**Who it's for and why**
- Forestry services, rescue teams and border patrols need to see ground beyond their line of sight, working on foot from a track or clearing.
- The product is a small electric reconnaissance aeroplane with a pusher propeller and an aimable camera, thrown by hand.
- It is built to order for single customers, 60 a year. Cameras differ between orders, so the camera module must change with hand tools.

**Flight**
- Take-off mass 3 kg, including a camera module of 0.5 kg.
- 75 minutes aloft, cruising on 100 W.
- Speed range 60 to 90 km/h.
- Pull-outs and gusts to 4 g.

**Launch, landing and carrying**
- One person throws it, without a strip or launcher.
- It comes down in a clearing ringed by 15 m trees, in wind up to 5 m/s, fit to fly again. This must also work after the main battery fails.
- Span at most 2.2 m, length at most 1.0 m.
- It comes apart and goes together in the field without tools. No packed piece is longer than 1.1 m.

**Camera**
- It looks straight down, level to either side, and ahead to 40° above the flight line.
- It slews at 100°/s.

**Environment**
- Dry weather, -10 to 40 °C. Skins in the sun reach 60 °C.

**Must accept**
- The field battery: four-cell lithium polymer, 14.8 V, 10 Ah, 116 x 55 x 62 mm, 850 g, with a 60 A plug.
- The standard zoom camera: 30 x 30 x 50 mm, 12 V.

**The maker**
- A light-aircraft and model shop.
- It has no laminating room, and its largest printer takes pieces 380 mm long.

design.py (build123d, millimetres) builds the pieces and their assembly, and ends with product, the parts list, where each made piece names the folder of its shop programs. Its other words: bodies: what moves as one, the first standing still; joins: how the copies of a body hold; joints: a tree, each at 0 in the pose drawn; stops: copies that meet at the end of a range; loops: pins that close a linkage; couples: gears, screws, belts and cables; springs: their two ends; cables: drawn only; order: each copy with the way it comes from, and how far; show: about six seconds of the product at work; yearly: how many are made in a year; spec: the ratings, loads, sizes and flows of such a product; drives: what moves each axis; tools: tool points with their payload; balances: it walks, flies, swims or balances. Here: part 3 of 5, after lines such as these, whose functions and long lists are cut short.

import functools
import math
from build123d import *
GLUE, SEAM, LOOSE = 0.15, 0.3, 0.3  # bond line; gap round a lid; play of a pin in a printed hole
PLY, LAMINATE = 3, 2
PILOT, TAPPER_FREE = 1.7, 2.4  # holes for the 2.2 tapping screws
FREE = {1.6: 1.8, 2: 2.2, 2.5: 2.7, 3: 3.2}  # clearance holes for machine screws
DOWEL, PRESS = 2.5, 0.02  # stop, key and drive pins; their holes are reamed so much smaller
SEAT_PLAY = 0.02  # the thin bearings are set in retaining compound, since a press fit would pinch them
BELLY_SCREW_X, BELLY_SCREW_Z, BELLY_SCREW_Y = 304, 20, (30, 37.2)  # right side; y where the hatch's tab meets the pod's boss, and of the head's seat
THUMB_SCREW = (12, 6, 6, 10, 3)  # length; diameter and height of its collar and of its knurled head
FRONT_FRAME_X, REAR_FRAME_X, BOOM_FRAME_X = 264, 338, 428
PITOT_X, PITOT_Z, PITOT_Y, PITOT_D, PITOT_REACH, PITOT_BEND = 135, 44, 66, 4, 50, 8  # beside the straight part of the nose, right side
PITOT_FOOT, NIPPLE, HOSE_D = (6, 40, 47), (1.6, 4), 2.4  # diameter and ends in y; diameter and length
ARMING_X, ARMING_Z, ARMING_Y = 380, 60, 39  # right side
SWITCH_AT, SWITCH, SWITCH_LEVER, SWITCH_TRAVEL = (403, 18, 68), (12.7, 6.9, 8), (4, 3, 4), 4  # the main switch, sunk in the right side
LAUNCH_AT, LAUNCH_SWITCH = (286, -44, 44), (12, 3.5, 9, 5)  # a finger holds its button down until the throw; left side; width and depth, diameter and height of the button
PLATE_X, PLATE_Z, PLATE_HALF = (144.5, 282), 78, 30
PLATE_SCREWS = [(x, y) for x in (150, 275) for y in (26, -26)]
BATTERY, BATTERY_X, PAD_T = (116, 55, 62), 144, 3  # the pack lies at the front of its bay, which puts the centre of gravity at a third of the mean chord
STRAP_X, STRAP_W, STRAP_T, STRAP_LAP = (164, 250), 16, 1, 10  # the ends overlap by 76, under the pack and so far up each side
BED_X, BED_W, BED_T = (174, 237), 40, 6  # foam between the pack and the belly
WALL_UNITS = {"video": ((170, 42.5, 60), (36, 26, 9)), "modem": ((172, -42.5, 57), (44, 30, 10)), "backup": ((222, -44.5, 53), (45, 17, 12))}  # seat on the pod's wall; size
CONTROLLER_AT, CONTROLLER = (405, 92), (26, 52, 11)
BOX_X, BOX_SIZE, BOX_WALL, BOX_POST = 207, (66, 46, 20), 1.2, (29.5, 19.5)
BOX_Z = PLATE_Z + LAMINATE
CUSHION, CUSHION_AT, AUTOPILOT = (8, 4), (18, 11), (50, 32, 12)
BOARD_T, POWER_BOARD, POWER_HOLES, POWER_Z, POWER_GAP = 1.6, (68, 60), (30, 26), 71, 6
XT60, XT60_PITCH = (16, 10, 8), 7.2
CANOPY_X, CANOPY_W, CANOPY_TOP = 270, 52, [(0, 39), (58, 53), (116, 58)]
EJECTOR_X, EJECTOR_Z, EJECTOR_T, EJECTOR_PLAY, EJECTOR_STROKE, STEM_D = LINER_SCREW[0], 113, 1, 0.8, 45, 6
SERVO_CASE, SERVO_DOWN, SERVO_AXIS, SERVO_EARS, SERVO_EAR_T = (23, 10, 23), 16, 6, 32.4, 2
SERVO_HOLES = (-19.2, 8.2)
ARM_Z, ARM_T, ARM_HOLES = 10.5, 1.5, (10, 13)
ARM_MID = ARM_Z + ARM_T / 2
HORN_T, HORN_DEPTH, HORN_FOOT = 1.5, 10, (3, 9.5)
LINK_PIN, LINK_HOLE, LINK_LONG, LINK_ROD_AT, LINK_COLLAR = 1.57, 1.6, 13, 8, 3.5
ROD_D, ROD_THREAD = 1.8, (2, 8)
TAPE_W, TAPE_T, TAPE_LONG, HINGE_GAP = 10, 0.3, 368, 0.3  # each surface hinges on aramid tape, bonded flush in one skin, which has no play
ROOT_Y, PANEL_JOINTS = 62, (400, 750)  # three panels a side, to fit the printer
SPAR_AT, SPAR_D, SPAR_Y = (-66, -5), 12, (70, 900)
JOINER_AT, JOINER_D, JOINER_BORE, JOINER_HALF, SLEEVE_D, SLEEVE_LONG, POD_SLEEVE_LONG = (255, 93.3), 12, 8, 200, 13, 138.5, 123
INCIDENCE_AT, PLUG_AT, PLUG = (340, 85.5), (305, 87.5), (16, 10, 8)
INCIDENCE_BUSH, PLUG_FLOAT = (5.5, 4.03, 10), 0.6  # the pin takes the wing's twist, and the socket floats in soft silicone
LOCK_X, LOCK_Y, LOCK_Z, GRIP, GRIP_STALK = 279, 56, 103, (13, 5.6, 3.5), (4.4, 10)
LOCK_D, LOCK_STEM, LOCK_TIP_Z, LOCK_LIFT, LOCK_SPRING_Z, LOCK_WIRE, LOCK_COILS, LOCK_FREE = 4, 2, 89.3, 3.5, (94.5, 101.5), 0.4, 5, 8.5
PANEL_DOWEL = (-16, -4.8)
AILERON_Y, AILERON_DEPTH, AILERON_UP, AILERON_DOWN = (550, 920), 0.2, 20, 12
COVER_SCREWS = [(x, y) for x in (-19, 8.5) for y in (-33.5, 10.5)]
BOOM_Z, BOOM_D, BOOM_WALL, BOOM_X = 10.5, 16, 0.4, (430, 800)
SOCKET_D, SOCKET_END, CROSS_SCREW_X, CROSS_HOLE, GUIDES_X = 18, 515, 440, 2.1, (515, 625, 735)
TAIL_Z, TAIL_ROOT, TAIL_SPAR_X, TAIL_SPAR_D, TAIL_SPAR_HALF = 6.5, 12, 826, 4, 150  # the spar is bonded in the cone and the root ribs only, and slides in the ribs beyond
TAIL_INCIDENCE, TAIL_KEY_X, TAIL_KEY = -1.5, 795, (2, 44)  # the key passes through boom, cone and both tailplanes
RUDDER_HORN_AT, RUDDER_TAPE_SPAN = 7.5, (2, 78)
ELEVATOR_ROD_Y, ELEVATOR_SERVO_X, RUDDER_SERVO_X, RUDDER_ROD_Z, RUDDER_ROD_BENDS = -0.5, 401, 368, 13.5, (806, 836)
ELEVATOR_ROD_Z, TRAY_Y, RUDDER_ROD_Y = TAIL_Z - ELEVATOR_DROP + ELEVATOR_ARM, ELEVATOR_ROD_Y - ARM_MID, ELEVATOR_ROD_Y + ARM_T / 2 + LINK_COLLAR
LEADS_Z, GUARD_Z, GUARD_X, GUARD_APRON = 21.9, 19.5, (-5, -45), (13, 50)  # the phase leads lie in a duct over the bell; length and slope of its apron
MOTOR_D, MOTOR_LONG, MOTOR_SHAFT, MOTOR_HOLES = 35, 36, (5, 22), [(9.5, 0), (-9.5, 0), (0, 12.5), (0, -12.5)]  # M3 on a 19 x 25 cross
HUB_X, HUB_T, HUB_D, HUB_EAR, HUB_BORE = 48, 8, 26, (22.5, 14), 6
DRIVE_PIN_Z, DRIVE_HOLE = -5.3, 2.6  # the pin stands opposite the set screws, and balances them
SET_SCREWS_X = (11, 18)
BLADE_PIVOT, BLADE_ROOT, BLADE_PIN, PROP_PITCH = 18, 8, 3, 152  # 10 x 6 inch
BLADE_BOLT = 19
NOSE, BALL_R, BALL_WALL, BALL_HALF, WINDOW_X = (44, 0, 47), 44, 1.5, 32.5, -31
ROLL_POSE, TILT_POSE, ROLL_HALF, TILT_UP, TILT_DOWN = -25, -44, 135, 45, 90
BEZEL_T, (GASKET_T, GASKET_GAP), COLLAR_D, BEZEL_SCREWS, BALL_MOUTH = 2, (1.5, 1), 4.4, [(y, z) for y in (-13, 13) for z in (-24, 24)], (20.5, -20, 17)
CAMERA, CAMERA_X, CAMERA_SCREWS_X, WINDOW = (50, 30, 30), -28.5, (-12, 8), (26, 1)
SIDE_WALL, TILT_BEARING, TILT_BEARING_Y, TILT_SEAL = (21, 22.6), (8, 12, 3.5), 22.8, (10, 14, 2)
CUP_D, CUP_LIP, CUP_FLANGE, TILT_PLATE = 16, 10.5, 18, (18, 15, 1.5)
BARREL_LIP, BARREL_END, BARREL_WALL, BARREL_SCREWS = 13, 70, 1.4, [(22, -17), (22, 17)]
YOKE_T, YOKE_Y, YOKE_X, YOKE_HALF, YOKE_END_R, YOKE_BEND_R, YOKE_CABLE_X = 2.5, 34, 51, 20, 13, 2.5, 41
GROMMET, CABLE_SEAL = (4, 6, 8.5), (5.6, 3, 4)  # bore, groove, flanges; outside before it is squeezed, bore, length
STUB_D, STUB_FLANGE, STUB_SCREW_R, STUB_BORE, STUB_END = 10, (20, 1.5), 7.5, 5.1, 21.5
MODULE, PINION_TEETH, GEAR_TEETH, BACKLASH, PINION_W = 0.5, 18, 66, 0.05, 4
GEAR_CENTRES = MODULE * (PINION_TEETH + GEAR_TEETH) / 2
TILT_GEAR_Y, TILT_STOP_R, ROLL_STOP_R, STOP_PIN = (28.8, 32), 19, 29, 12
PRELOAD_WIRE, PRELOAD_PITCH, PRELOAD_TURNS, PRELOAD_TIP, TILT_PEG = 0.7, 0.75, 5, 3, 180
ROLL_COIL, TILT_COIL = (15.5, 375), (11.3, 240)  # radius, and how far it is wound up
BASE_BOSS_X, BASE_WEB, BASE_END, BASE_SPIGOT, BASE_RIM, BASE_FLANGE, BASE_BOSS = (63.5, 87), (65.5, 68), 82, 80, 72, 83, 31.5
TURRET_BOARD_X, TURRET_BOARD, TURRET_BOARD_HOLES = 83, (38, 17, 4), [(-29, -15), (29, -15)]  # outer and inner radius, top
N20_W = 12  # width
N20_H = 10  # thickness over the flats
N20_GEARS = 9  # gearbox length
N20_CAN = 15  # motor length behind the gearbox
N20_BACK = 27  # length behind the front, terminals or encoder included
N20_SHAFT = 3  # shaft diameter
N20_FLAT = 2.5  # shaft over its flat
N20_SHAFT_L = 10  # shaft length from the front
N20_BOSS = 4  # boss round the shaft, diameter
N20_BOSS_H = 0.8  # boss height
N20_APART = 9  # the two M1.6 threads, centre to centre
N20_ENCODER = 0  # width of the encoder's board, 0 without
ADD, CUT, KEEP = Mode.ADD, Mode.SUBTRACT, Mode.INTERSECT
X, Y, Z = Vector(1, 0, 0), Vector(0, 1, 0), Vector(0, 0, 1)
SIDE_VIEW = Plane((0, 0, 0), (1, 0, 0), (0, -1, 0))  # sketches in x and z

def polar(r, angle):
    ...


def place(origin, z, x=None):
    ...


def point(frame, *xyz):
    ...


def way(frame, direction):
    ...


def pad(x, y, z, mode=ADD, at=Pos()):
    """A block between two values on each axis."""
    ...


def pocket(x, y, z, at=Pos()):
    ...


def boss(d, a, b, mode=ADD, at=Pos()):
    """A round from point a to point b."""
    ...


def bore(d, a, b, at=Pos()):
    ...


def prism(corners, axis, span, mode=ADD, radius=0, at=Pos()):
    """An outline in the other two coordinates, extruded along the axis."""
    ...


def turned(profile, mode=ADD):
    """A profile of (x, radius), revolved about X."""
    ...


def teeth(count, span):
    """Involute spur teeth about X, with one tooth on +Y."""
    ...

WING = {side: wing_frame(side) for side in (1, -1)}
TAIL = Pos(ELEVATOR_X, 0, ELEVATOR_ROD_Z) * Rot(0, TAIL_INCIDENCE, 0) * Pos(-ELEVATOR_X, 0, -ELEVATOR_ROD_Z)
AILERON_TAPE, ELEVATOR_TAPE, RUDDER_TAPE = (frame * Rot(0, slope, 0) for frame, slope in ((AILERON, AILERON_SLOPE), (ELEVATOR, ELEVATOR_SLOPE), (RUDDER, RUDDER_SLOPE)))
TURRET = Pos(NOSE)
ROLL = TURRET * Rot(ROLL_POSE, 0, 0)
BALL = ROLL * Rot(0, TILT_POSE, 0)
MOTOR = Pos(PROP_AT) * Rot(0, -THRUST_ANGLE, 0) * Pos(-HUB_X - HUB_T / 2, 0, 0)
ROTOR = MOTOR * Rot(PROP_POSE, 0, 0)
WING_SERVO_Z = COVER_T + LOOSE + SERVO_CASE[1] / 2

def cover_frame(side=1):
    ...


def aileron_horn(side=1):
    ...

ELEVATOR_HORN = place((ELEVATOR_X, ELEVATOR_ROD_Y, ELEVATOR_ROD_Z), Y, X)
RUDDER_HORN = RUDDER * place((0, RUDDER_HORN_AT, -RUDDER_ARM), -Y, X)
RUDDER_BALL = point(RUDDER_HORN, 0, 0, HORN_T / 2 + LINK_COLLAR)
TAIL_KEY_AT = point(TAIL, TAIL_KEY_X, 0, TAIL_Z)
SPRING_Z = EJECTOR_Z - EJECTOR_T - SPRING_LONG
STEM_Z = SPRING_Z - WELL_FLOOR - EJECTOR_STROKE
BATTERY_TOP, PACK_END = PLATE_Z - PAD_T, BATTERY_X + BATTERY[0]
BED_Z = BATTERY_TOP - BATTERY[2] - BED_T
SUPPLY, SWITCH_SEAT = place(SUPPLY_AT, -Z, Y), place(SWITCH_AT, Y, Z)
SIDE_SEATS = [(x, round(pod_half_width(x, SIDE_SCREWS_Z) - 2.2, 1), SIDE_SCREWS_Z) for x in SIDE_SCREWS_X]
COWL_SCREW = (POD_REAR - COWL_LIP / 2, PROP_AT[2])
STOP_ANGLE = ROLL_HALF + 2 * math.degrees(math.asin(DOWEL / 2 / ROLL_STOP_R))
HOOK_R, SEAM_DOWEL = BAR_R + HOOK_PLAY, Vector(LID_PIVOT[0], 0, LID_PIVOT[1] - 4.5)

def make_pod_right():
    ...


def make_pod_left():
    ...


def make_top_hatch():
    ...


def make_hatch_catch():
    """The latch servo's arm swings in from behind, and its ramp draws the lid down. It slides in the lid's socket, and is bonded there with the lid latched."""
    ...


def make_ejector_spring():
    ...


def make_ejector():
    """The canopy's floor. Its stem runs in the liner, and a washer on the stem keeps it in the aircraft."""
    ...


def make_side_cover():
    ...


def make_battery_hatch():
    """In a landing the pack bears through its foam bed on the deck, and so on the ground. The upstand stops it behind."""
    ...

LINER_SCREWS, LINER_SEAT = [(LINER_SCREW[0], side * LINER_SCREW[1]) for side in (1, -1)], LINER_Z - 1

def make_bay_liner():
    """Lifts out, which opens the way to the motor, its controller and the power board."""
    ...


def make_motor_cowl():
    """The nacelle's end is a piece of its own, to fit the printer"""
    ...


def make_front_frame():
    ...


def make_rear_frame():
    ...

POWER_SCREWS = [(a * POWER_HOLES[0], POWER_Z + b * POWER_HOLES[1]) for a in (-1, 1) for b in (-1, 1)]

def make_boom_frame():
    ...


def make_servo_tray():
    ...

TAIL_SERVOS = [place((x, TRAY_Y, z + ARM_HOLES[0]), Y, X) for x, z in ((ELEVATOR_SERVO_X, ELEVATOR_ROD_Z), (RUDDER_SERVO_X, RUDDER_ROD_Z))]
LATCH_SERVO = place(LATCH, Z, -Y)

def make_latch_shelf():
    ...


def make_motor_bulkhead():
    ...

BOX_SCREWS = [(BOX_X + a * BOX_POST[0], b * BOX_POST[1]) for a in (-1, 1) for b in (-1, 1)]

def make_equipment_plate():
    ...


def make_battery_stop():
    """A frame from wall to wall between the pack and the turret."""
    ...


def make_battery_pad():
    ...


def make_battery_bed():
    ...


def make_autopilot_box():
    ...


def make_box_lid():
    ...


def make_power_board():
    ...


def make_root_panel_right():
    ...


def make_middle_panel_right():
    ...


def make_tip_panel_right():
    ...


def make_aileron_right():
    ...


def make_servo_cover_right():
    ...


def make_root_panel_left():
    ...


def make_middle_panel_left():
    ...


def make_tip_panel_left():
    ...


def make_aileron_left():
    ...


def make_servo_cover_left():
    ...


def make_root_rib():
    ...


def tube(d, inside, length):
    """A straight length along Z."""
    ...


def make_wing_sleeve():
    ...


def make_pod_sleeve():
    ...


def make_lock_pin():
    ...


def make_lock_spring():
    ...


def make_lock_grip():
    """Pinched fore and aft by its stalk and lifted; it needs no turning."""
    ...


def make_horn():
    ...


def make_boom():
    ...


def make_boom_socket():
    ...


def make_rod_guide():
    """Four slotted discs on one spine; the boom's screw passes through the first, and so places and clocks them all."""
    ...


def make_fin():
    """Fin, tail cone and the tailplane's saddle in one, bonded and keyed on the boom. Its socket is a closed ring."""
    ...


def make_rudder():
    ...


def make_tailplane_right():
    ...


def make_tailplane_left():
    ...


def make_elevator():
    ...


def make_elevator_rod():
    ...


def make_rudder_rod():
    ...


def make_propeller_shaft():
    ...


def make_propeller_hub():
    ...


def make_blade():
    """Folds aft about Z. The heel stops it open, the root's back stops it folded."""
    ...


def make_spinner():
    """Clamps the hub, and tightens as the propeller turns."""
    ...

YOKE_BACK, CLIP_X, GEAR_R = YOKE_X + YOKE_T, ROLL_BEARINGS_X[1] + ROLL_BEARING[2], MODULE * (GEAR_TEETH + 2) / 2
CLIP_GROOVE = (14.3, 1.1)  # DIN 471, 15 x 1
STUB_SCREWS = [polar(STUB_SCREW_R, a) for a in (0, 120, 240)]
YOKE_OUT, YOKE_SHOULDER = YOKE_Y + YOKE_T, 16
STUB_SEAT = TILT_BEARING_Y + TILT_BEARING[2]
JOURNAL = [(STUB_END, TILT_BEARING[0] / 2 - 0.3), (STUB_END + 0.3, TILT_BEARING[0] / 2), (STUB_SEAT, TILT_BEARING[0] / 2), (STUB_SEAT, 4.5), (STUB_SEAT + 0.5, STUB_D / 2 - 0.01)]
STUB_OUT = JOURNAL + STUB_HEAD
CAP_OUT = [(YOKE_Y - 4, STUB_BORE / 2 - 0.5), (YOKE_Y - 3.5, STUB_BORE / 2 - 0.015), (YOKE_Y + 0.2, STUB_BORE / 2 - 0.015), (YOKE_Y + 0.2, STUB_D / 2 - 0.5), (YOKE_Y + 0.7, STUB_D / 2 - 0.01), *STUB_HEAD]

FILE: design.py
GEAR_HUB = [(TILT_GEAR_Y[1], STUB_FLANGE[0] / 2), (YOKE_Y - 0.5, STUB_FLANGE[0] / 2), (YOKE_Y, STUB_FLANGE[0] / 2 - 0.5)]


def make_tilt_cap():
    """Its two pilots centre the tilt gear in the yoke's arm."""
    with BuildPart() as cap:
        turned([(CAP_OUT[0][0], 0), *CAP_OUT, (CAP_OUT[-1][0], 0)])
        for y, z in STUB_SCREWS:
            bore(FREE[2], (YOKE_OUT, y, z), (CAP_OUT[-1][0], y, z))
    return cap.part


def make_tilt_stub():
    with BuildPart() as stub:
        turned([(STUB_END, STUB_BORE / 2), *STUB_OUT, (STUB_OUT[-1][0], STUB_BORE / 2)])
        for y, z in STUB_SCREWS:
            bore(FREE[2], (YOKE_OUT, y, z), (STUB_OUT[-1][0], y, z))
    return stub.part


CUP_END, CUP_R, CUP_SEAT = STUB_SEAT + TILT_SEAL[2], (TILT_BEARING[1] + SEAT_PLAY) / 2, SIDE_WALL[1] + TILT_PLATE[2]
CUP_OUT = [(SIDE_WALL[0], CUP_D / 2 - 0.3), (SIDE_WALL[0] + 0.3, CUP_D / 2 - 0.015), (CUP_SEAT, CUP_D / 2 - 0.015), (CUP_SEAT, CUP_FLANGE / 2), (CUP_END, CUP_FLANGE / 2)]
CUP_IN = [(CUP_END, TILT_SEAL[1] / 2 + 0.3), (CUP_END - 0.3, TILT_SEAL[1] / 2), (STUB_SEAT, TILT_SEAL[1] / 2), (STUB_SEAT, CUP_R + 0.3), (STUB_SEAT - 0.3, CUP_R),
          (TILT_BEARING_Y, CUP_R), (TILT_BEARING_Y, CUP_LIP / 2), (SIDE_WALL[0], CUP_LIP / 2)]


def make_bearing_cup():
    """Seats a tilt bearing and its seal; the pair is bonded into the ball on a stepped mandrel, through one bearing and the tilt gear's bore."""
    with BuildPart() as cup:
        turned(CUP_OUT + CUP_IN)
    return cup.part


MOTOR_PILOT = N20_BOSS + 0.05


def make_tilt_plate():
    """Its two reamed holes, on the bearing cup and on the gear motor's boss, fix the distance between the gears."""
    wide, high, thick = TILT_PLATE
    with BuildPart() as plate:
        with BuildSketch() as outline:
            with Locations((0, (GEAR_CENTRES + high / 2) / 2)):
                Rectangle(wide, GEAR_CENTRES + high / 2)
            fillet(outline.vertices().group_by(Axis.Y)[-1], 4)
            Circle(CUP_D / 2 + 3)
            Circle(CUP_D / 2, mode=CUT)
            with Locations((0, GEAR_CENTRES)):
                Circle(MOTOR_PILOT / 2, mode=CUT)
                with GridLocations(N20_APART, 0, 2, 1):
                    Circle(FREE[1.6] / 2, mode=CUT)
        extrude(amount=thick)
    return plate.part


def make_tilt_gear():
    """Its own journal carries it in the ball's bearing, and the pinion keeps it from turning, until it is screwed to the yoke."""
    with BuildPart() as gear:
        turned([(STUB_END, 0), *JOURNAL, (TILT_GEAR_Y[1], STUB_D / 2 - 0.01), *GEAR_HUB, (YOKE_Y, 0)])
        teeth(GEAR_TEETH, TILT_GEAR_Y)
        bore(STUB_BORE, (STUB_END, 0, 0), (YOKE_Y, 0, 0))
        for y, z in STUB_SCREWS:
            bore(2, (TILT_GEAR_Y[0], y, z), (YOKE_Y, y, z))
    return gear.part


def preload(r, pin_r, first_pin, second_pin):
    """A torsion spring between two pins: the angle at which its coil starts, the angle that it winds through, and the length of its legs."""
    lag = math.degrees(math.acos((r + (DOWEL + PRELOAD_WIRE) / 2) / pin_r))
    return first_pin + lag, 360 * PRELOAD_TURNS + (second_pin - first_pin - 2 * lag) % 360, polar(pin_r, lag)[1] + PRELOAD_TIP


ROLL_PRELOAD, TILT_PRELOAD = preload(ROLL_COIL[0], ROLL_STOP_R, ROLL_POSE, STOP_ANGLE), preload(TILT_COIL[0], TILT_STOP_R, TILT_PEG - TILT_POSE, 0)


def preload_spring(r, wound, leg):
    with BuildPart() as spring:
        add(tube(2 * r + PRELOAD_WIRE + 0.1, 2 * r - PRELOAD_WIRE - 0.1, PRELOAD_PITCH * wound / 360 + PRELOAD_WIRE + 0.1).moved(Pos(0, 0, -PRELOAD_WIRE / 2 - 0.05)))
        for root, tip in preload_legs(r, wound, leg):
            boss(PRELOAD_WIRE, root, tip)
    return spring.part


def preload_legs(r, wound, leg):
    end = Rot(0, 0, wound) * Pos(0, 0, PRELOAD_PITCH * wound / 360)
    return [[point(frame, r, y, 0) for y in (0, reach)] for frame, reach in ((Pos(), -leg), (end, leg))]


def make_roll_spring():
    return preload_spring(ROLL_COIL[0], *ROLL_PRELOAD[1:])


def make_tilt_spring():
    return preload_spring(TILT_COIL[0], *TILT_PRELOAD[1:])


PINION_BORE = N20_SHAFT + 0.04
PINION_FLAT = N20_FLAT - N20_SHAFT / 2 + 0.02


def make_pinion():
    with BuildPart() as pinion:
        teeth(PINION_TEETH, (0, PINION_W))
        with BuildSketch(Plane.YZ):
            Circle(PINION_BORE / 2)
            with Locations((PINION_FLAT + 1, 0)):
                Rectangle(2, 4, mode=CUT)
        extrude(amount=PINION_W, mode=CUT)
    return pinion.part


def barrel_body(r):
    with BuildPart() as body:
        with BuildSketch():
            with BuildLine():
                Polyline((0, r), (BARREL_END, r), (BARREL_END, 0), (-r, 0))
                RadiusArc((-r, 0), (0, r), r)
            make_face()
        revolve(axis=Axis.X)
    return body.part.moved(Rot(180, 0, 0))


def make_barrel_half():
    """Its cheek lies flush with the ball."""
    with BuildPart() as room:
        add(barrel_body(BALL_R - BARREL_WALL))
        for x, z in BARREL_SCREWS:
            bore(6.5, (x, YOKE_OUT, z), (x, 50, z))
    with BuildPart() as barrel:
        add(barrel_body(BALL_R))
        add(room.part, mode=CUT)
        pocket((-50, 80), (-50, 0.05), (-50, 50))
        pocket((-50, BARREL_LIP), (-1, BALL_HALF + 0.5), (-50, 50))
        for x, z in BARREL_SCREWS:
            bore(2.3, (x, 30, z), (x, 50, z))
            bore(4.4, (x, YOKE_OUT + 1.5, z), (x, 50, z))
    return barrel.part


BALL_FACE = WINDOW_X + BEZEL_T + GASKET_GAP
SENSOR_POSTS, SENSOR_Y, SENSOR_HOLE = (-11, 11), 19.6, 2
SENSOR_PEG, SENSOR_PEG_THIN = 1.9, 1.1  # a round peg places the encoder on the axis; the other is oval and only clocks it, so their distance may be 0.3 out


def ball_slice(r, x):
    with Locations(Rot(90, 0, 0)):
        Sphere(r)
    pad(x, (-BALL_HALF, BALL_HALF), (-50, 50), KEEP)


def make_ball():
    lug = 2 * math.degrees(math.asin((2 + DOWEL / 2) / 2 / TILT_STOP_R))
    with BuildPart() as room:
        ball_slice(BALL_R - BALL_WALL, (BALL_FACE + BALL_WALL, 50))
        for side in (-1, 1):
            pocket((-50, 50), [side * y for y in SIDE_WALL], (-50, 50))
        bore(CUP_D + 4, (0, -SIDE_WALL[0], 0), (0, -CUP_SEAT, 0))
        for y, z in BEZEL_SCREWS:
            bore(5.5, (BALL_FACE, y, z), (BALL_FACE + 9, y, z))
        for x in SENSOR_POSTS:
            bore(3.5, (x, SENSOR_Y, 0), (x, SIDE_WALL[0], 0))
        with BuildSketch(SIDE_VIEW.offset(-SENSOR_Y)):  # the encoder's pegs
            with Locations((SENSOR_POSTS[0], 0)):
                Circle(SENSOR_PEG / 2)
            with Locations((SENSOR_POSTS[1], 0)):
                Ellipse(SENSOR_PEG_THIN / 2, SENSOR_PEG / 2)
        extrude(amount=BOARD_T, mode=CUT)
        for x, z in (polar(TILT_STOP_R, TILT_UP + lug), polar(TILT_STOP_R, -TILT_DOWN - lug)):  # tilt stops
            bore(4, (x, -SIDE_WALL[1], z), (x, -SIDE_WALL[1] - 3.6, z))
        x, z = polar(TILT_STOP_R, TILT_PEG)
        for d, low, high in ((DOWEL, 0, 1.5), (6, 1.5, 2.7)):  # the spring's leg hooks under the head of this peg
            bore(d, (x, -SIDE_WALL[1] - low, z), (x, -SIDE_WALL[1] - high, z))
    with BuildPart() as ball:
        ball_slice(BALL_R, (BALL_FACE, 50))
        add(room.part, mode=CUT)
        prism([(y, z) for y, z in zip((-BALL_MOUTH[0], BALL_MOUTH[0], BALL_MOUTH[0], -BALL_MOUTH[0]), (BALL_MOUTH[1], BALL_MOUTH[1], BALL_MOUTH[2], BALL_MOUTH[2]))], "x", (BALL_FACE, BALL_FACE + BALL_WALL), CUT, 1)
        bore(CUP_D + 2 * GLUE, (0, -30, 0), (0, 30, 0))
        pocket((-N20_W / 2 - LOOSE, N20_W / 2 + LOOSE), SIDE_WALL, (GEAR_CENTRES - N20_H / 2 - LOOSE, GEAR_CENTRES + N20_H / 2 + LOOSE))  # the gear motor reaches its plate
        for y, z in BEZEL_SCREWS:
            bore(PILOT, (BALL_FACE, y, z), (BALL_FACE + 7.5, y, z))
    return ball.part


def make_ball_front():
    back, floor = WINDOW_X + BEZEL_T, -CAMERA[2] / 2
    with BuildPart() as front:
        ball_slice(BALL_R, (WINDOW_X, back))
        pad((back, CAMERA_SCREWS_X[1] + 5), (-12, 12), (floor - 2.5, floor))  # the camera's cradle
        for side in (-1, 1):
            prism([(back, floor - 2.5), (CAMERA_SCREWS_X[0], floor - 2.5), (CAMERA_SCREWS_X[0], floor), (back, -2)], "y", (side * 16 - 0.8, side * 16 + 0.8))
        pad((back, CAMERA_SCREWS_X[0]), (-16, 16), (floor - 2.5, floor))
        bore(WINDOW[0] - 3, (WINDOW_X, 0, 0), (back, 0, 0))
        bore(WINDOW[0] + 2 * GLUE, (WINDOW_X, 0, 0), (WINDOW_X + WINDOW[1] + GLUE, 0, 0))
        for y, z in BEZEL_SCREWS:
            boss(COLLAR_D, (back, y, z), (BALL_FACE, y, z))  # sets the gasket's squeeze
            bore(TAPPER_FREE, (WINDOW_X, y, z), (BALL_FACE, y, z))
        for x in CAMERA_SCREWS_X:
            bore(2.3, (x, 0, floor - 3), (x, 0, floor))
    return front.part


def make_ball_gasket():
    """Closed-cell foam, drawn at its free thickness; it is squeezed by a third."""
    with BuildPart() as gasket:
        with BuildSketch():
            Circle(BALL_HALF - 0.1)
            with Locations((0, sum(BALL_MOUTH[1:]) / 2)):
                RectangleRounded(2 * BALL_MOUTH[0], BALL_MOUTH[2] - BALL_MOUTH[1], 1, mode=CUT)
            with Locations(*BEZEL_SCREWS):
                Circle(COLLAR_D / 2 + 0.1, mode=CUT)
        extrude(amount=GASKET_T)
    return gasket.part


def make_turret_board():
    with BuildPart() as board:
        with BuildSketch():
            Circle(TURRET_BOARD[0])
            Circle(TURRET_BOARD[1], mode=CUT)
            with Locations((0, TURRET_BOARD[2])):
                Rectangle(80, 50, align=(Align.CENTER, Align.MAX), mode=KEEP)
            with Locations(*TURRET_BOARD_HOLES):
                Circle(FREE[2] / 2, mode=CUT)
        extrude(amount=BOARD_T)
    return board.part


# ---------------------------------------------------------------- Bought parts

HEADS = {"ISO4762": {2: (3.8, 2), 2.5: (4.5, 2.5), 3: (5.5, 3)}, "ISO7045": {1.6: (3.2, 1.3), 2: (4, 1.6), 2.5: (5, 2.1)}, "ISO7380": {3: (5.7, 1.65)}, "TAPPING": {2.2: (4.2, 1.8), 2.9: (5.5, 2.4)}}


@functools.cache
def make_screw(name):
    kind, size = name.split()
    d, length = (float(v) for v in size.lstrip("M").split("x"))
    across, high = HEADS[kind][d]
    with BuildPart() as screw:
        Cylinder(across / 2, high, align=(Align.CENTER, Align.CENTER, Align.MIN))
        fillet(screw.edges().sort_by(Axis.Z)[-1], high * (0.1 if kind == "ISO4762" else 0.55))
        Cylinder(d / 2, length, align=(Align.CENTER, Align.CENTER, Align.MAX))
        chamfer(screw.edges().sort_by(Axis.Z)[0], d * (0.38 if kind == "TAPPING" else 0.12))
        with BuildSketch(Plane.XY.offset(high)):
            if kind in ("ISO4762", "ISO7380"):
                RegularPolygon(0.38 * d, 6, major_radius=False)
            else:
                Rectangle(d, 0.25 * d)
                Rectangle(0.25 * d, d)
        extrude(amount=-0.55 * high, mode=CUT)
    return screw.part


def make_blade_bolt():
    """Its shank is plain through both of the hub's ears."""
    with BuildPart() as bolt:
        add(make_screw(f"ISO4762 M3x{BLADE_BOLT}"))
        add(tube(BLADE_PIN + 1, BLADE_PIN - 0.02, HUB_EAR[1]).moved(Pos(0, 0, -HUB_EAR[1])), mode=CUT)
    return bolt.part

def make_thumb_screw():
    """Its collar holds the knurled head clear of the pod's curve, where fingers reach it."""
    length, collar, rise, across, high = THUMB_SCREW
    with BuildPart() as screw:
        boss(collar, (0, 0, 0), (0, 0, rise))
        boss(across, (0, 0, rise), (0, 0, rise + high))
        boss(3, (0, 0, -length), (0, 0, 0))
        chamfer(screw.edges().sort_by(Axis.Z)[0], 0.36)
    return screw.part


def make_set_screw():
    with BuildPart() as screw:
        Cylinder(1.5, 4, align=(Align.CENTER, Align.CENTER, Align.MAX))
        chamfer(screw.edges().sort_by(Axis.Z)[0], 0.35)
        with BuildSketch():
            RegularPolygon(0.75, 6, major_radius=False)
        extrude(amount=-1.5, mode=CUT)
    return screw.part


def make_hexagon_screw(d, flats, high, length):
    with BuildPart() as screw:
        with BuildSketch():
            RegularPolygon(flats / 2, 6, major_radius=False)
        extrude(amount=high)
        Cylinder(d / 2, length, align=(Align.CENTER, Align.CENTER, Align.MAX))
        chamfer(screw.edges().sort_by(Axis.Z)[0], 0.12 * d)
    return screw.part


STANDOFF_STUD, STANDOFF_DEPTH = 6, 4.5


def make_standoff():
    with BuildPart() as standoff:
        add(make_hexagon_screw(2.5, 5, POWER_GAP, STANDOFF_STUD))
        bore(2.5, (0, 0, POWER_GAP - STANDOFF_DEPTH), (0, 0, POWER_GAP))
    return standoff.part


def make_nut(d, flats, high):
    with BuildPart() as nut:
        with BuildSketch():
            RegularPolygon(flats / 2, 6, major_radius=False)
            Circle(d / 2, mode=CUT)
        extrude(amount=high)
    return nut.part


def make_locking_nut(d, flats, high):
    with BuildPart() as nut:
        add(make_nut(d, flats, high))
        with BuildSketch(Plane.XY.offset(high)):
            Circle(0.47 * flats)
            Circle(d / 2, mode=CUT)
        extrude(amount={3: 1.6}.get(d, 0.3 * d))
    return nut.part


def make_pin(d, length):
    with BuildPart() as pin:
        Cylinder(d / 2, length, align=(Align.CENTER, Align.CENTER, Align.MIN))
        chamfer(pin.edges().filter_by(GeomType.CIRCLE), d / 10)
    return pin.part


def make_joiner():
    with BuildPart() as joiner:
        add(make_pin(JOINER_D - 0.06, 2 * JOINER_HALF))
        Hole(JOINER_BORE / 2)
    return joiner.part


def make_hanging(d, inside, length):
    """A threaded insert or rod, from z = 0 down."""
    with BuildPart() as part:
        Cylinder(d / 2, length, align=(Align.CENTER, Align.CENTER, Align.MAX))
        if inside:
            Hole(inside / 2)
    return part.part


def make_ring(bearing, outer):
    d, outside, wide = bearing
    middle = d + 0.32 * (outside - d)
    return tube(outside, middle + 0.2, wide) if outer else tube(middle, d, wide)


def make_lip_seal(d, outside, wide):
    with BuildPart() as seal:
        add(tube(outside, d + 1, wide))
        add(tube(d + 1.2, d, wide / 3))
    return seal.part


def make_grommet():
    with BuildPart() as grommet:
        boss(GROMMET[1], (0, 0, 0), (0, 0, YOKE_T))
        for z, outward in ((0, -1), (YOKE_T, 1)):
            boss(GROMMET[2], (0, 0, z), (0, 0, z + outward))
        Hole(GROMMET[0] / 2)
    return grommet.part


def make_circlip():
    inner = CLIP_GROOVE[0] / 2
    with BuildPart() as clip:
        with BuildSketch():
            with Locations((0, 0.44)):
                Circle(inner + 1.76)
            with Locations((-3.35, -4.3), (3.35, -4.3)):
                Rectangle(3.4, 11, align=(Align.CENTER, Align.MAX))
            Circle(inner + 3.6, mode=KEEP)
            Circle(inner, mode=CUT)
            Rectangle(3.3, 15, align=(Align.CENTER, Align.MAX), mode=CUT)
            with Locations((-3.35, -8.4), (3.35, -8.4)):
                Circle(0.85, mode=CUT)
        extrude(amount=1)
    return clip.part


def make_motor_stator():
    with BuildPart() as stator:
        boss(MOTOR_D, (0, 0, 0), (-4, 0, 0))
        boss(12, (0, 0, 0), (3 - MOTOR_LONG, 0, 0))
        pad((-4, 0), (-6, 6), (16, LEADS_Z + 1.7))  # the leads leave here
        boss(28, (-8, 0, 0), (5 - MOTOR_LONG, 0, 0))
        for k in range(12):  # between the coils
            pocket((-8, -MOTOR_LONG), (8, 15), (-0.6, 0.6), Rot(30 * k, 0, 0))
        bore(MOTOR_SHAFT[0] + 0.1, (0, 0, 0), (-MOTOR_LONG, 0, 0))
        for y, z in MOTOR_HOLES:
            bore(3, (0, y, z), (-4, y, z))
        for angle in (45, 135, 225, 315):
            bore(6, (0, *polar(13, angle)), (-4, *polar(13, angle)))
    return stator.part


def make_motor_rotor():
    r, (d, reach) = MOTOR_D / 2, MOTOR_SHAFT
    with BuildPart() as rotor:
        turned([(-4.5, r), (2 - MOTOR_LONG, r), (-MOTOR_LONG, r - 2), (-MOTOR_LONG, 0), (reach, 0), (reach, d / 2), (2.8 - MOTOR_LONG, d / 2), (2.8 - MOTOR_LONG, 14.3), (-4.5, 14.3)])
        for k in range(6):
            bore(6, (-MOTOR_LONG, *polar(10, 60 * k)), (3 - MOTOR_LONG, *polar(10, 60 * k)))
        pocket((8, reach), (-d, d), (d / 2 - 0.5, d))
    return rotor.part


def make_servo_case():
    length, wide, high = SERVO_CASE
    middle, top = SERVO_AXIS - length / 2, high - SERVO_DOWN
    with BuildPart() as case:
        pad((SERVO_AXIS - length, SERVO_AXIS), (-wide / 2, wide / 2), (-SERVO_DOWN, top))
        pad((middle - SERVO_EARS / 2, middle + SERVO_EARS / 2), (-wide / 2, wide / 2), (0, SERVO_EAR_T))
        fillet(case.edges().filter_by(Axis.Z).filter_by(lambda e: abs(e.center().X - middle) > length / 2 + 1), 1.5)
        boss(9, (0, 0, top), (0, 0, top + 2))
        boss(5, (-6, 0, top), (-6, 0, top + 2))
        bore(4.1, (0, 0, top - 1), (0, 0, top + 2))
        for x in SERVO_HOLES:
            bore(TAPPER_FREE, (x, 0, 0), (x, 0, SERVO_EAR_T))
    return case.part


def make_servo_arm():
    with BuildPart() as arm:
        with BuildSketch(Plane.XY.offset(ARM_Z)):
            Polygon((0, -2.6), (ARM_HOLES[1], -2), (ARM_HOLES[1], 2), (0, 2.6), align=None)
            with Locations((ARM_HOLES[1], 0)):
                Circle(2)
            with Locations(*[(x, 0) for x in ARM_HOLES]):
                Circle(LINK_HOLE / 2, mode=CUT)
        extrude(amount=ARM_T)
        boss(7, (0, 0, 9.3), (0, 0, ARM_Z + ARM_T))
        boss(4, (0, 0, 6.1), (0, 0, 9.3))
    return arm.part


def make_clevis():
    """Its pin lies along Z, the rod along +X. The pin is fast in one leaf, and the other springs over it."""
    gap = ARM_T / 2 + 0.1
    with BuildPart() as clevis:
        with BuildSketch():
            with Locations((2.25, 0)):
                SlotOverall(8.5, 4)
        extrude(amount=gap + 0.4, both=True)
        boss(3.2, (5.2, 0, 0), (LINK_LONG, 0, 0))
        pocket((-3, 4.8), (-3, 3), (-gap, gap))
        bore(LINK_HOLE, (0, 0, 0), (0, 0, 3))
        boss(LINK_PIN, (0, 0, -gap), (0, 0, gap + 0.4))
        bore(ROD_THREAD[0], (6.5, 0, 0), (LINK_LONG, 0, 0))
    return clevis.part


def make_hinge_tape(length):
    with BuildPart() as tape:
        Box(TAPE_W, length, TAPE_T)
    return tape.part


def make_air_probe():
    """Takes total pressure at its mouth, and static pressure by four holes six diameters behind it."""
    d, inner, outer = PITOT_FOOT
    with BuildPart() as probe:
        with BuildLine() as path:
            FilletPolyline((0, outer, 0), (0, PITOT_Y, 0), (-PITOT_REACH, PITOT_Y, 0), radius=PITOT_BEND)
        with BuildSketch(Plane((0, outer, 0), z_dir=Y)):
            Circle(PITOT_D / 2)
        sweep(path=path.line)
        fillet(probe.edges().sort_by(Axis.X)[0], 1.1)
        boss(d, (0, inner, 0), (0, outer, 0))
        bore(1.5, (-PITOT_REACH, PITOT_Y, 0), (15 - PITOT_REACH, PITOT_Y, 0))
        for across in (Y, Z):
            port_ = Vector(6 * PITOT_D - PITOT_REACH, PITOT_Y, 0)
            bore(0.8, port_ - across * PITOT_D, port_ + across * PITOT_D)
        for x in (-HOSE_D / 2, HOSE_D / 2):
            boss(NIPPLE[0], (x, inner - NIPPLE[1], 0), (x, inner, 0))
            bore(0.8, (x, inner - NIPPLE[1], 0), (x, inner, 0))
    return probe.part


def make_switch_body():
    with BuildPart() as body:
        Box(*SWITCH, align=(Align.CENTER, Align.CENTER, Align.MIN))
        with Locations((0, 0, SWITCH[2])):
            Box(SWITCH_LEVER[0] + SWITCH_TRAVEL, SWITCH_LEVER[1] + 0.2, 2, mode=CUT)
        with Locations((0, 0, -1.2)):
            with GridLocations(4.7, 0, 3, 1):
                Box(1.2, 0.4, 4)
    return body.part


def make_launch_switch():
    wide, deep, d, high = LAUNCH_SWITCH
    with BuildPart() as switch:
        Box(wide, wide, deep, align=(Align.CENTER, Align.CENTER, Align.MAX))
        boss(d, (0, 0, 0), (0, 0, high))
    return switch.part


def make_switch_lever():
    with BuildPart() as lever:
        with Locations((-SWITCH_TRAVEL / 2, 0, SWITCH[2] - 0.95)):
            Box(*SWITCH_LEVER[:2], SWITCH_LEVER[2] + 0.95, align=(Align.CENTER, Align.CENTER, Align.MIN))
    return lever.part


def make_link_eye():
    with BuildPart() as eye:
        Cylinder(3.1, 2)
        boss(3.6, (3.6, 0, 0), (LINK_LONG, 0, 0))
        pad((2, 4), (-1.3, 1.3), (-1, 1))
        Sphere(2.015, mode=CUT)
        bore(ROD_THREAD[0], (6.5, 0, 0), (LINK_LONG, 0, 0))
    return eye.part


def make_link_ball():
    with BuildPart() as ball:
        Sphere(2)
        Cylinder(1.1, 2 * LINK_COLLAR)
        for side in (-1, 1):
            boss(3, (0, 0, side * LINK_COLLAR), (0, 0, side * (LINK_COLLAR - 0.6)))
        Hole(0.85)
    return ball.part


def make_n20_motor():
    end = -N20_GEARS - N20_CAN
    top = Align.CENTER, Align.CENTER, Align.MAX
    with BuildPart() as motor:
        Box(N20_W, N20_H, 1.5, align=top)  # front plate
        with Locations((0, 0, -N20_GEARS + 1)):
            Box(N20_W, N20_H, 1, align=top)
        with Locations((N20_W / 2 - 1.1, 1.1 - N20_H / 2, -0.5), (1.1 - N20_W / 2, N20_H / 2 - 1.1, -0.5)):
            Cylinder(1, N20_GEARS - 1, align=top)  # posts between the plates
        with Locations((-1.8, -1.8, 0.8 - N20_GEARS)):
            Cylinder(2.9, 3.2, align=(Align.CENTER, Align.CENTER, Align.MIN))  # a middle gear
        Cylinder(N20_BOSS / 2, N20_BOSS_H, align=(Align.CENTER, Align.CENTER, Align.MIN))
        Cylinder(N20_SHAFT / 2 + 0.03, 4, mode=Mode.SUBTRACT)
        with Locations((-N20_APART / 2, 0, 0), (N20_APART / 2, 0, 0)):
            Cylinder(0.8, 4, mode=Mode.SUBTRACT)
        with BuildSketch(Plane.XY.offset(-N20_GEARS)):
            Circle(N20_W / 2)
            Rectangle(N20_W + 1, N20_H, mode=Mode.INTERSECT)
        extrude(amount=-N20_CAN)
        with Locations((0, 0, end)):
            Cylinder(2.5, 1, align=top)  # rear bearing
        with Locations((-4, 0, end), (4, 0, end)):
            Box(0.4, 1.8, 3, align=top)  # terminals
        if N20_ENCODER:
            with Locations((0, 0, end - 2)):
                Box(N20_ENCODER, N20_H, 1, align=top)
                Cylinder(0.5, 4, align=top)
            with Locations((0, 0, -N20_BACK)):
                Cylinder(3.8, 3, align=(Align.CENTER, Align.CENTER, Align.MIN))  # magnet on the motor's rear shaft
    return motor.part


def make_n20_shaft():
    with BuildPart() as shaft:
        with Locations((0, 0, -4.5)):
            Cylinder(N20_SHAFT / 2, N20_SHAFT_L + 4.5, align=(Align.CENTER, Align.CENTER, Align.MIN))
        with Locations((0, N20_FLAT - N20_SHAFT / 2, N20_BOSS_H + 0.2)):
            Box(N20_SHAFT, N20_SHAFT, N20_SHAFT_L, align=(Align.CENTER, Align.MIN, Align.MIN), mode=Mode.SUBTRACT)
        with BuildSketch(Plane.XY.offset(-4.5)):
            Circle(3.3)
            with PolarLocations(3.5, 22):
                Rectangle(0.9, 0.5)  # teeth of the last gear
        extrude(amount=2.8)
    return shaft.part


def make_camera():
    length, wide, high = CAMERA
    with BuildPart() as camera:
        pad((6, length), (-wide / 2, wide / 2), (-high / 2, high / 2))
        chamfer(camera.edges().filter_by(Axis.X), 2)
        boss(27, (0, 0, 0), (6, 0, 0))
        bore(21, (0, 0, 0), (1.5, 0, 0))
        for x in CAMERA_SCREWS_X:
            bore(2, (x - CAMERA_X, 0, -high / 2), (x - CAMERA_X, 0, 4 - high / 2))
    return camera.part


def make_module(length, wide, high, radius=1.5):
    """A cased or sleeved unit, standing on z = 0."""
    with BuildPart() as module:
        with BuildSketch():
            RectangleRounded(length, wide, radius)
        extrude(amount=high)
        if high > 4:
            chamfer(module.faces().sort_by(Axis.Z)[-1].edges(), 0.8)
    return module.part


def make_sensor_board(length, wide, chip, holes=()):
    with BuildPart() as board:
        pad((-length / 2, length / 2), (-wide / 2, wide / 2), (0, BOARD_T))
        pad((-chip / 2, chip / 2), (-chip / 2, chip / 2), (BOARD_T, BOARD_T + 1.1))
        for x in holes:
            bore(SENSOR_HOLE, (x, 0, 0), (x, 0, BOARD_T))
    return board.part


def make_battery():
    with BuildPart() as battery:
        Box(*BATTERY, align=(Align.MIN, Align.CENTER, Align.MAX))
        fillet(battery.edges().filter_by(Axis.X), 4)
    return battery.part


def make_strap():
    high = BATTERY[2] + PAD_T + LAMINATE
    with BuildPart() as strap:
        for grow, mode in ((2 * STRAP_T, ADD), (STRAP_T, ADD), (0, CUT)):
            with BuildSketch(Plane.YZ) as loop:
                Rectangle(BATTERY[1] + 2 * grow, high + 2 * grow)
                fillet(loop.vertices().group_by(Axis.Y)[0], 4 + grow)
                if grow > STRAP_T:  # the overlap
                    with Locations((0, STRAP_LAP - high / 2)):
                        Rectangle(2 * BATTERY[1], high + grow, align=(Align.CENTER, Align.MIN), mode=CUT)
            extrude(amount=STRAP_W / 2, both=True, mode=mode)
    return strap.part


def make_parachute():
    with BuildPart() as pack:
        prism([(0, 0), (CANOPY_TOP[-1][0], 0), *CANOPY_TOP[::-1]], "y", (-CANOPY_W / 2, CANOPY_W / 2), radius=6)
        fillet(pack.faces().filter_by(Axis.Y).edges(), 5)
    return pack.part


def make_connector(size, poles, pitch, male):
    """One half of a keyed connector; its mating face is z = 0, its body below."""
    wide, deep, high = size
    with BuildPart() as half:
        pad((-wide / 2, wide / 2), (-high / 2, high / 2), (-deep, 0))
        chamfer(half.edges().filter_by(Axis.Z).group_by(Axis.X)[0], 1.5)
        for x in ((k - (poles - 1) / 2) * pitch for k in range(poles)):
            boss(pitch / 2, (x, 0, 0), (x, 0, 5)) if male else bore(pitch / 2 + 0.2, (x, 0, 0), (x, 0, -5.5))
    return half.part


# ---------------------------------------------------------------- Places

def radial(frame, x, r, angle):
    return frame * place((x, *polar(r, angle)), (0, *polar(1, angle)))


def on_servo(servo):
    return [servo * Pos(x, 0, SERVO_EAR_T) for x in SERVO_HOLES]


SIDES = {1: "right", -1: "left"}
COVERS = {side: WING[side] * cover_frame(side) for side in SIDES}
WING_SERVOS = {side: COVERS[side] * place((0, -side * ARM_MID, WING_SERVO_Z), side * Y, X) for side in SIDES}
SERVOS = [WING_SERVOS[1], WING_SERVOS[-1], *TAIL_SERVOS, LATCH_SERVO]
ARMS = [servo * Rot(0, 0, angle) for servo, angle in zip(SERVOS, (90, -90, 90, 90, 0))]
HORNS = [*(WING[side] * aileron_horn(side) for side in SIDES), TAIL * ELEVATOR_HORN, RUDDER_HORN]
ARM_PINS = [point(arm, ARM_HOLES[k < 2], 0, ARM_MID) for k, arm in enumerate(ARMS[:3])]
PIN_AXES = [way(WING[1], Y), way(WING[-1], -Y), Y]
ROD_WAYS = [(horn.position - pin).normalized() for pin, horn in zip(ARM_PINS, HORNS)]
CLEVISES = [place(at, axis, along * sign) for pin, horn, axis, along in zip(ARM_PINS, HORNS, PIN_AXES, ROD_WAYS) for at, sign in ((pin, 1), (horn.position, -1))]
RUDDER_FRONT = Vector(RUDDER_SERVO_X, RUDDER_ROD_Y, RUDDER_ROD_Z)
LINK_BALLS = [place(RUDDER_FRONT, -Y, X), place(RUDDER_BALL, -way(RUDDER_HORN, Z), way(RUDDER_HORN, -X))]
LINK_EYES = [LINK_BALLS[0], place(RUDDER_BALL, Z, -X)]
BLADES = [ROTOR * Rot(angle, 0, 0) * Pos(HUB_X + HUB_T / 2, BLADE_PIVOT, 0) for angle in (0, 180)]
STUBS = [ROLL * Rot(0, 0, 90), ROLL * Rot(0, 0, -90) * Rot(180, 0, 0)]
BARRELS = [ROLL, ROLL * Rot(180, 0, 0)]
GEARMOTORS = [TURRET * place((BASE_WEB[1], 0, GEAR_CENTRES), -X, Y), BALL * place((0, SIDE_WALL[1], GEAR_CENTRES), Y, X)]
GEAR_RATIO = GEAR_TEETH / PINION_TEETH
MOTOR_SHAFTS = [motor * Rot(0, 0, pose * GEAR_RATIO) for motor, pose in zip(GEARMOTORS, (ROLL_POSE, TILT_POSE))]
PINIONS = [shaft * Pos(0, 0, N20_SHAFT_L - PINION_W - back) * Rot(0, -90, 0) for shaft, back in zip(MOTOR_SHAFTS, (0.5, 0))]
ROLL_SPRING = TURRET * place((YOKE_BACK + PRELOAD_WIRE, 0, 0), X, Y) * Rot(0, 0, ROLL_PRELOAD[0])
TILT_SPRING = ROLL * place((0, -SIDE_WALL[1] - PRELOAD_WIRE, 0), -Y, X) * Rot(0, 0, TILT_PRELOAD[0])
POWER = place((REAR_FRAME_X + PLY + POWER_GAP, 0, POWER_Z), X, Y)
TURRET_PCB = TURRET * place((TURRET_BOARD_X, 0, 0), X, Y)
LID_Z = BOX_Z + BOX_SIZE[2]
WALL_SEATS = {name: place(at, Y if at[1] < 0 else -Y, X) for name, (at, _) in WALL_UNITS.items()}
RECEIVER_AT, READER_Y = (405, 100), -15.2
ANTENNAS = [*(place((FRONT_FRAME_X, side * 37, 64), -X, Z) for side in SIDES), place((382, TRAY_Y - PLY, 79), -Y, Z)]
COMPASS_X, SATELLITE_X, STEM_WASHER = BOX_X - 19, BOX_X + 8, (9, 3.2, 0.8)
SCREWS = {"Servo screw": "TAPPING 2.2x6.5", "Servo bolt": "ISO7045 M2x8", "Cover screw": "TAPPING 2.2x6.5", "Plate screw": "TAPPING 2.2x6.5", "Box screw": "TAPPING 2.2x6.5", "Cowl screw": "TAPPING 2.2x6.5",
          "Liner screw": "TAPPING 2.2x6.5", "Side screw": "TAPPING 2.2x6.5", "Front screw": "TAPPING 2.2x9.5", "Ejector screw": "TAPPING 2.9x9.5",
          "Board screw": "ISO7045 M2.5x5", "Motor screw": "ISO4762 M3x5", "Boom screw": "ISO4762 M2x20", "Link screw": "ISO7045 M1.6x10",
          "Nose screw": "ISO7380 M3x6", "Yoke screw": "ISO4762 M2.5x8", "Gear screw": "ISO7045 M2x8", "Stub screw": "ISO7045 M2x4", "Barrel screw": "ISO7045 M2x4", "Camera screw": "ISO7045 M2x5",
          "Roll motor screw": "ISO7045 M1.6x4", "Tilt motor screw": "ISO7045 M1.6x3", "Turret board screw": "ISO7045 M2x20"}


def screws(name, places):
    return [at * make_screw(SCREWS[name]) for at in places]


def copies(part, places):
    return [at * part for at in places]


if __name__ == "__main__":
    assembly = Compound(children=[
        make_pod_right(),  # Pod right-1
        make_pod_left(),  # Pod left-1
        make_motor_cowl(),  # Motor cowl-1
        *screws("Cowl screw", [place((COWL_SCREW[0], 21.8, COWL_SCREW[1]), Y)]),  # Cowl screw
        make_front_frame(),  # Front frame-1
        make_rear_frame(),  # Rear frame-1
        make_boom_frame(),  # Boom frame-1
        make_servo_tray(),  # Servo tray-1
        make_latch_shelf(),  # Latch shelf-1
        MOTOR * make_motor_bulkhead(),  # Motor bulkhead-1
        make_bay_liner(),  # Bay liner-1
        *screws("Liner screw", [Pos(x, y, LINER_SEAT) for x, y in LINER_SCREWS]),  # Liner screw
        make_side_cover(),  # Side cover-1
        *screws("Side screw", [place(at, Y) for at in SIDE_SEATS]),  # Side screw
        make_top_hatch(),  # Top hatch-1
        make_hatch_catch(),  # Hatch catch-1
        make_ejector(),  # Ejector-1
        Pos(EJECTOR_X, 0, SPRING_Z) * make_ejector_spring(),  # Ejector spring-1
        place((EJECTOR_X, 0, STEM_Z), -Z) * tube(*STEM_WASHER),  # Ejector washer-1
        *screws("Ejector screw", [place((EJECTOR_X, 0, STEM_Z - STEM_WASHER[2]), -Z)]),  # Ejector screw
        Pos(CANOPY_X, 0, EJECTOR_Z) * make_parachute(),  # Parachute-1
        make_battery_hatch(),  # Battery hatch-1
        place((BELLY_SCREW_X, BELLY_SCREW_Y[1], BELLY_SCREW_Z), Y) * make_thumb_screw(),  # Hatch screw-1
        place((BELLY_SCREW_X, BELLY_SCREW_Y[0], BELLY_SCREW_Z), Y) * make_hanging(4, 3, 4),  # Insert-1
        Pos(sum(BED_X) / 2, 0, BED_Z) * make_battery_bed(),  # Battery bed-1
        make_equipment_plate(),  # Equipment plate-1
        *screws("Plate screw", [place((x, y, PLATE_Z), -Z) for x, y in PLATE_SCREWS]),  # Plate screw
        make_battery_stop(),  # Battery stop-1
        Pos(BATTERY_X + BATTERY[0] / 2, 0, BATTERY_TOP) * make_battery_pad(),  # Battery pad-1
        Pos(BATTERY_X, 0, BATTERY_TOP) * make_battery(),  # Battery-1
        *copies(make_strap(), [Pos(x, 0, (BOX_Z + BATTERY_TOP - BATTERY[2]) / 2) for x in STRAP_X]),  # Battery strap
        Pos(BOX_X, 0, BOX_Z) * make_autopilot_box(),  # Autopilot box-1
        Pos(BOX_X, 0, LID_Z) * make_box_lid(),  # Box lid-1
        *screws("Box screw", [*(place((x, y, PLATE_Z), -Z) for x, y in BOX_SCREWS[::3]), *(Pos(x, y, LID_Z + BOX_WALL) for x, y in BOX_SCREWS)]),  # Box screw
        *copies(tube(CUSHION[0], 3, CUSHION[1]), [Pos(BOX_X + a * CUSHION_AT[0], b * CUSHION_AT[1], BOX_Z + BOX_WALL) for a in (-1, 1) for b in (-1, 1)]),  # Cushion
        Pos(BOX_X, 0, BOX_Z + BOX_WALL + CUSHION[1]) * make_module(*AUTOPILOT),  # Autopilot-1
        Pos(SATELLITE_X, 0, LID_Z + BOX_WALL) * make_module(34, 38, 8, 5),  # Satellite receiver-1
        Pos(COMPASS_X, 0, LID_Z + BOX_WALL) * make_sensor_board(13, 43, 4),  # Compass-1
        POWER * make_power_board(),  # Power board-1
        *copies(make_standoff(), [place((REAR_FRAME_X + PLY, y, z), X) for y, z in POWER_SCREWS]),  # Board standoff
        *screws("Board screw", [place((REAR_FRAME_X + PLY + POWER_GAP + BOARD_T, y, z), X) for y, z in POWER_SCREWS]),  # Board screw
        *copies(make_locking_nut(2.5, 5, 2), [place((REAR_FRAME_X, y, z), -X) for y, z in POWER_SCREWS]),  # Board nut
        place((CONTROLLER_AT[0], TRAY_Y, CONTROLLER_AT[1]), Y, X) * make_module(*CONTROLLER, 3),  # Speed controller-1
        WALL_SEATS["modem"] * make_module(*WALL_UNITS["modem"][1]),  # Modem-1
        WALL_SEATS["backup"] * make_module(*WALL_UNITS["backup"][1]),  # Backup battery-1
        WALL_SEATS["video"] * make_module(*WALL_UNITS["video"][1]),  # Video transmitter-1
        place((RECEIVER_AT[0], TRAY_Y - PLY, RECEIVER_AT[1]), -Y, Z) * make_module(26, 16, 6),  # Manual receiver-1
        *copies(make_module(44, 10, 1), ANTENNAS),  # Antenna
        place((ARMING_X, ARMING_Y, ARMING_Z), Y, X) * make_connector(XT60, 2, XT60_PITCH, False),  # Arming socket-1
        place((ARMING_X, ARMING_Y, ARMING_Z), -Y, X) * make_connector(XT60, 2, XT60_PITCH, True),  # Arming plug-1
        SUPPLY * make_connector(XT60, 2, XT60_PITCH, True),  # Supply plug-1
        SUPPLY * Rot(180, 0, 0) * make_connector(XT60, 2, XT60_PITCH, False),  # Pack socket-1
        SWITCH_SEAT * make_switch_body(),  # Main switch-1
        SWITCH_SEAT * make_switch_lever(),  # Switch lever-1
        place(LAUNCH_AT, -Y, X) * make_launch_switch(),  # Launch switch-1
        Pos(PITOT_X, 0, PITOT_Z) * make_air_probe(),  # Air probe-1

        MOTOR * make_motor_stator(),  # Motor stator-1
        ROTOR * make_motor_rotor(),  # Motor rotor-1
        *screws("Motor screw", [MOTOR * place((LAMINATE, y, z), X) for y, z in MOTOR_HOLES]),  # Motor screw
        ROTOR * make_propeller_shaft(),  # Propeller shaft-1
        *copies(make_set_screw(), [ROTOR * Pos(x, 0, 6) for x in SET_SCREWS_X]),  # Set screw
        ROTOR * place((HUB_X - 4, 0, DRIVE_PIN_Z), X) * make_pin(DOWEL, 8),  # Drive pin-1
        ROTOR * Pos(HUB_X, 0, 0) * make_propeller_hub(),  # Propeller hub-1
        *copies(make_blade(), BLADES),  # Blade
        *copies(make_blade_bolt(), [at * Pos(0, 0, HUB_EAR[1] / 2) for at in BLADES]),  # Blade bolt
        *copies(make_locking_nut(3, 5.5, 2.4), [at * place((0, 0, -HUB_EAR[1] / 2), -Z) for at in BLADES]),  # Blade nut
        ROTOR * Pos(HUB_X + HUB_T, 0, 0) * make_spinner(),  # Spinner-1

        WING[1] * make_root_panel_right(),  # Root panel right-1
        WING[1] * make_middle_panel_right(),  # Middle panel right-1
        WING[1] * make_tip_panel_right(),  # Tip panel right-1
        WING[1] * make_aileron_right(),  # Aileron right-1
        COVERS[1] * make_servo_cover_right(),  # Servo cover right-1
        WING[-1] * make_root_panel_left(),  # Root panel left-1
        WING[-1] * make_middle_panel_left(),  # Middle panel left-1
        WING[-1] * make_tip_panel_left(),  # Tip panel left-1
        WING[-1] * make_aileron_left(),  # Aileron left-1
        COVERS[-1] * make_servo_cover_left(),  # Servo cover left-1
        *screws("Cover screw", [COVERS[side] * place((x, side * y, 0), -Z) for side in SIDES for x, y in COVER_SCREWS]),  # Cover screw
        *copies(make_root_rib(), [Pos(), Pos(0, -2 * ROOT_Y - LAMINATE, 0)]),  # Root rib
        *copies(tube(SPAR_D, SPAR_D - 2, SPAR_Y[1] - SPAR_Y[0]), [WING[side] * place((SPAR_AT[0], side * SPAR_Y[0], SPAR_AT[1]), side * Y) for side in SIDES]),  # Spar
        *copies(make_pin(3, 12), [WING[side] * place((PANEL_DOWEL[0], side * y - 6, PANEL_DOWEL[1]), Y) for side in SIDES for y in PANEL_JOINTS]),  # Panel dowel
        place(SEAM_DOWEL - Y * 6, Y) * make_pin(3, 12),  # Seam dowel-1
        *copies(make_wing_sleeve(), [place((JOINER_AT[0], side * ROOT_Y, JOINER_AT[1]), side * Y) for side in SIDES]),  # Wing sleeve
        place((JOINER_AT[0], -POD_SLEEVE_LONG / 2, JOINER_AT[1]), Y) * make_pod_sleeve(),  # Pod sleeve-1
        place((JOINER_AT[0], -JOINER_HALF, JOINER_AT[1]), Y) * make_joiner(),  # Joiner-1
        *copies(make_pin(4, 30), [place((INCIDENCE_AT[0], side * (ROOT_Y - 12), INCIDENCE_AT[1]), side * Y) for side in SIDES]),  # Incidence pin
        *copies(tube(*INCIDENCE_BUSH), [place((INCIDENCE_AT[0], side * ROOT_Y, INCIDENCE_AT[1]), -side * Y) for side in SIDES]),  # Incidence bush
        *copies(make_connector(PLUG, 3, 3.5, False), [place((PLUG_AT[0], side * ROOT_Y, PLUG_AT[1]), side * Y, X) for side in SIDES]),  # Wing socket
        *copies(make_connector(PLUG, 3, 3.5, True), [place((PLUG_AT[0], side * ROOT_Y, PLUG_AT[1]), -side * Y, X) for side in SIDES]),  # Wing plug
        *copies(make_lock_grip(), [Pos(LOCK_X, side * LOCK_Y, LOCK_Z) for side in SIDES]),  # Lock grip
        *copies(make_lock_pin(), [place((LOCK_X, side * LOCK_Y, LOCK_TIP_Z), Y, Z) for side in SIDES]),  # Lock pin
        *copies(make_lock_spring(), [Pos(LOCK_X, side * LOCK_Y, LOCK_SPRING_Z[0]) for side in SIDES]),  # Lock spring
        *copies(make_hinge_tape(TAPE_LONG), [*(WING[side] * AILERON_TAPE * Pos(0, side * sum(AILERON_Y) / 2, 0) for side in SIDES), TAIL * ELEVATOR_TAPE]),  # Hinge tape

        Pos(0, 0, BOOM_Z) * make_boom_socket(),  # Boom socket-1
        place((BOOM_X[0], 0, BOOM_Z), X, Y) * make_boom(),  # Boom-1
        *screws("Boom screw", [place((CROSS_SCREW_X, SOCKET_D / 2, BOOM_Z), Y)]),  # Boom screw
        place((CROSS_SCREW_X, -SOCKET_D / 2, BOOM_Z), -Y, X) * make_nut(2, 4, 1.6),  # Boom nut-1
        Pos(0, 0, BOOM_Z) * make_rod_guide(),  # Rod guide-1
        make_fin(),  # Fin-1
        make_rudder(),  # Rudder-1
        RUDDER_TAPE * Pos(0, sum(RUDDER_TAPE_SPAN) / 2, 0) * make_hinge_tape(RUDDER_TAPE_SPAN[1] - RUDDER_TAPE_SPAN[0]),  # Rudder tape-1
        TAIL * make_tailplane_right(),  # Tailplane right-1
        TAIL * make_tailplane_left(),  # Tailplane left-1
        TAIL * place((TAIL_SPAR_X, -TAIL_SPAR_HALF, TAIL_Z), Y) * tube(TAIL_SPAR_D, TAIL_SPAR_D - 1, 2 * TAIL_SPAR_HALF),  # Tail spar-1
        place(TAIL_KEY_AT - Y * TAIL_KEY[1] / 2, Y) * make_pin(*TAIL_KEY),  # Tail key-1
        TAIL * make_elevator(),  # Elevator-1

        *copies(make_servo_case(), SERVOS),  # Servo
        *copies(make_servo_arm(), ARMS),  # Servo arm
        *screws("Servo screw", [at for servo in SERVOS[:2] for at in on_servo(servo)]),  # Servo screw
        *screws("Servo bolt", [at for servo in SERVOS[2:] for at in on_servo(servo)]),  # Servo bolt
        *copies(make_locking_nut(2, 4, 1.6), [servo * place((x, 0, -PLY), -Z, Y) for servo in SERVOS[2:] for x in SERVO_HOLES]),  # Servo nut
        *copies(make_horn(), HORNS),  # Horn
        *copies(make_clevis(), CLEVISES),  # Clevis
        *copies(make_hanging(2, 0, 20), [place((pin + horn.position) / 2 + along * 10, along) for pin, horn, along in zip(ARM_PINS[:2], HORNS, ROD_WAYS)]),  # Aileron rod
        make_elevator_rod(),  # Elevator rod-1
        make_rudder_rod(),  # Rudder rod-1
        *copies(make_link_eye(), LINK_EYES),  # Link eye
        *copies(make_link_ball(), LINK_BALLS),  # Link ball

        *screws("Link screw", [at * Pos(0, 0, LINK_COLLAR + HORN_T) for at in LINK_BALLS]),  # Link screw
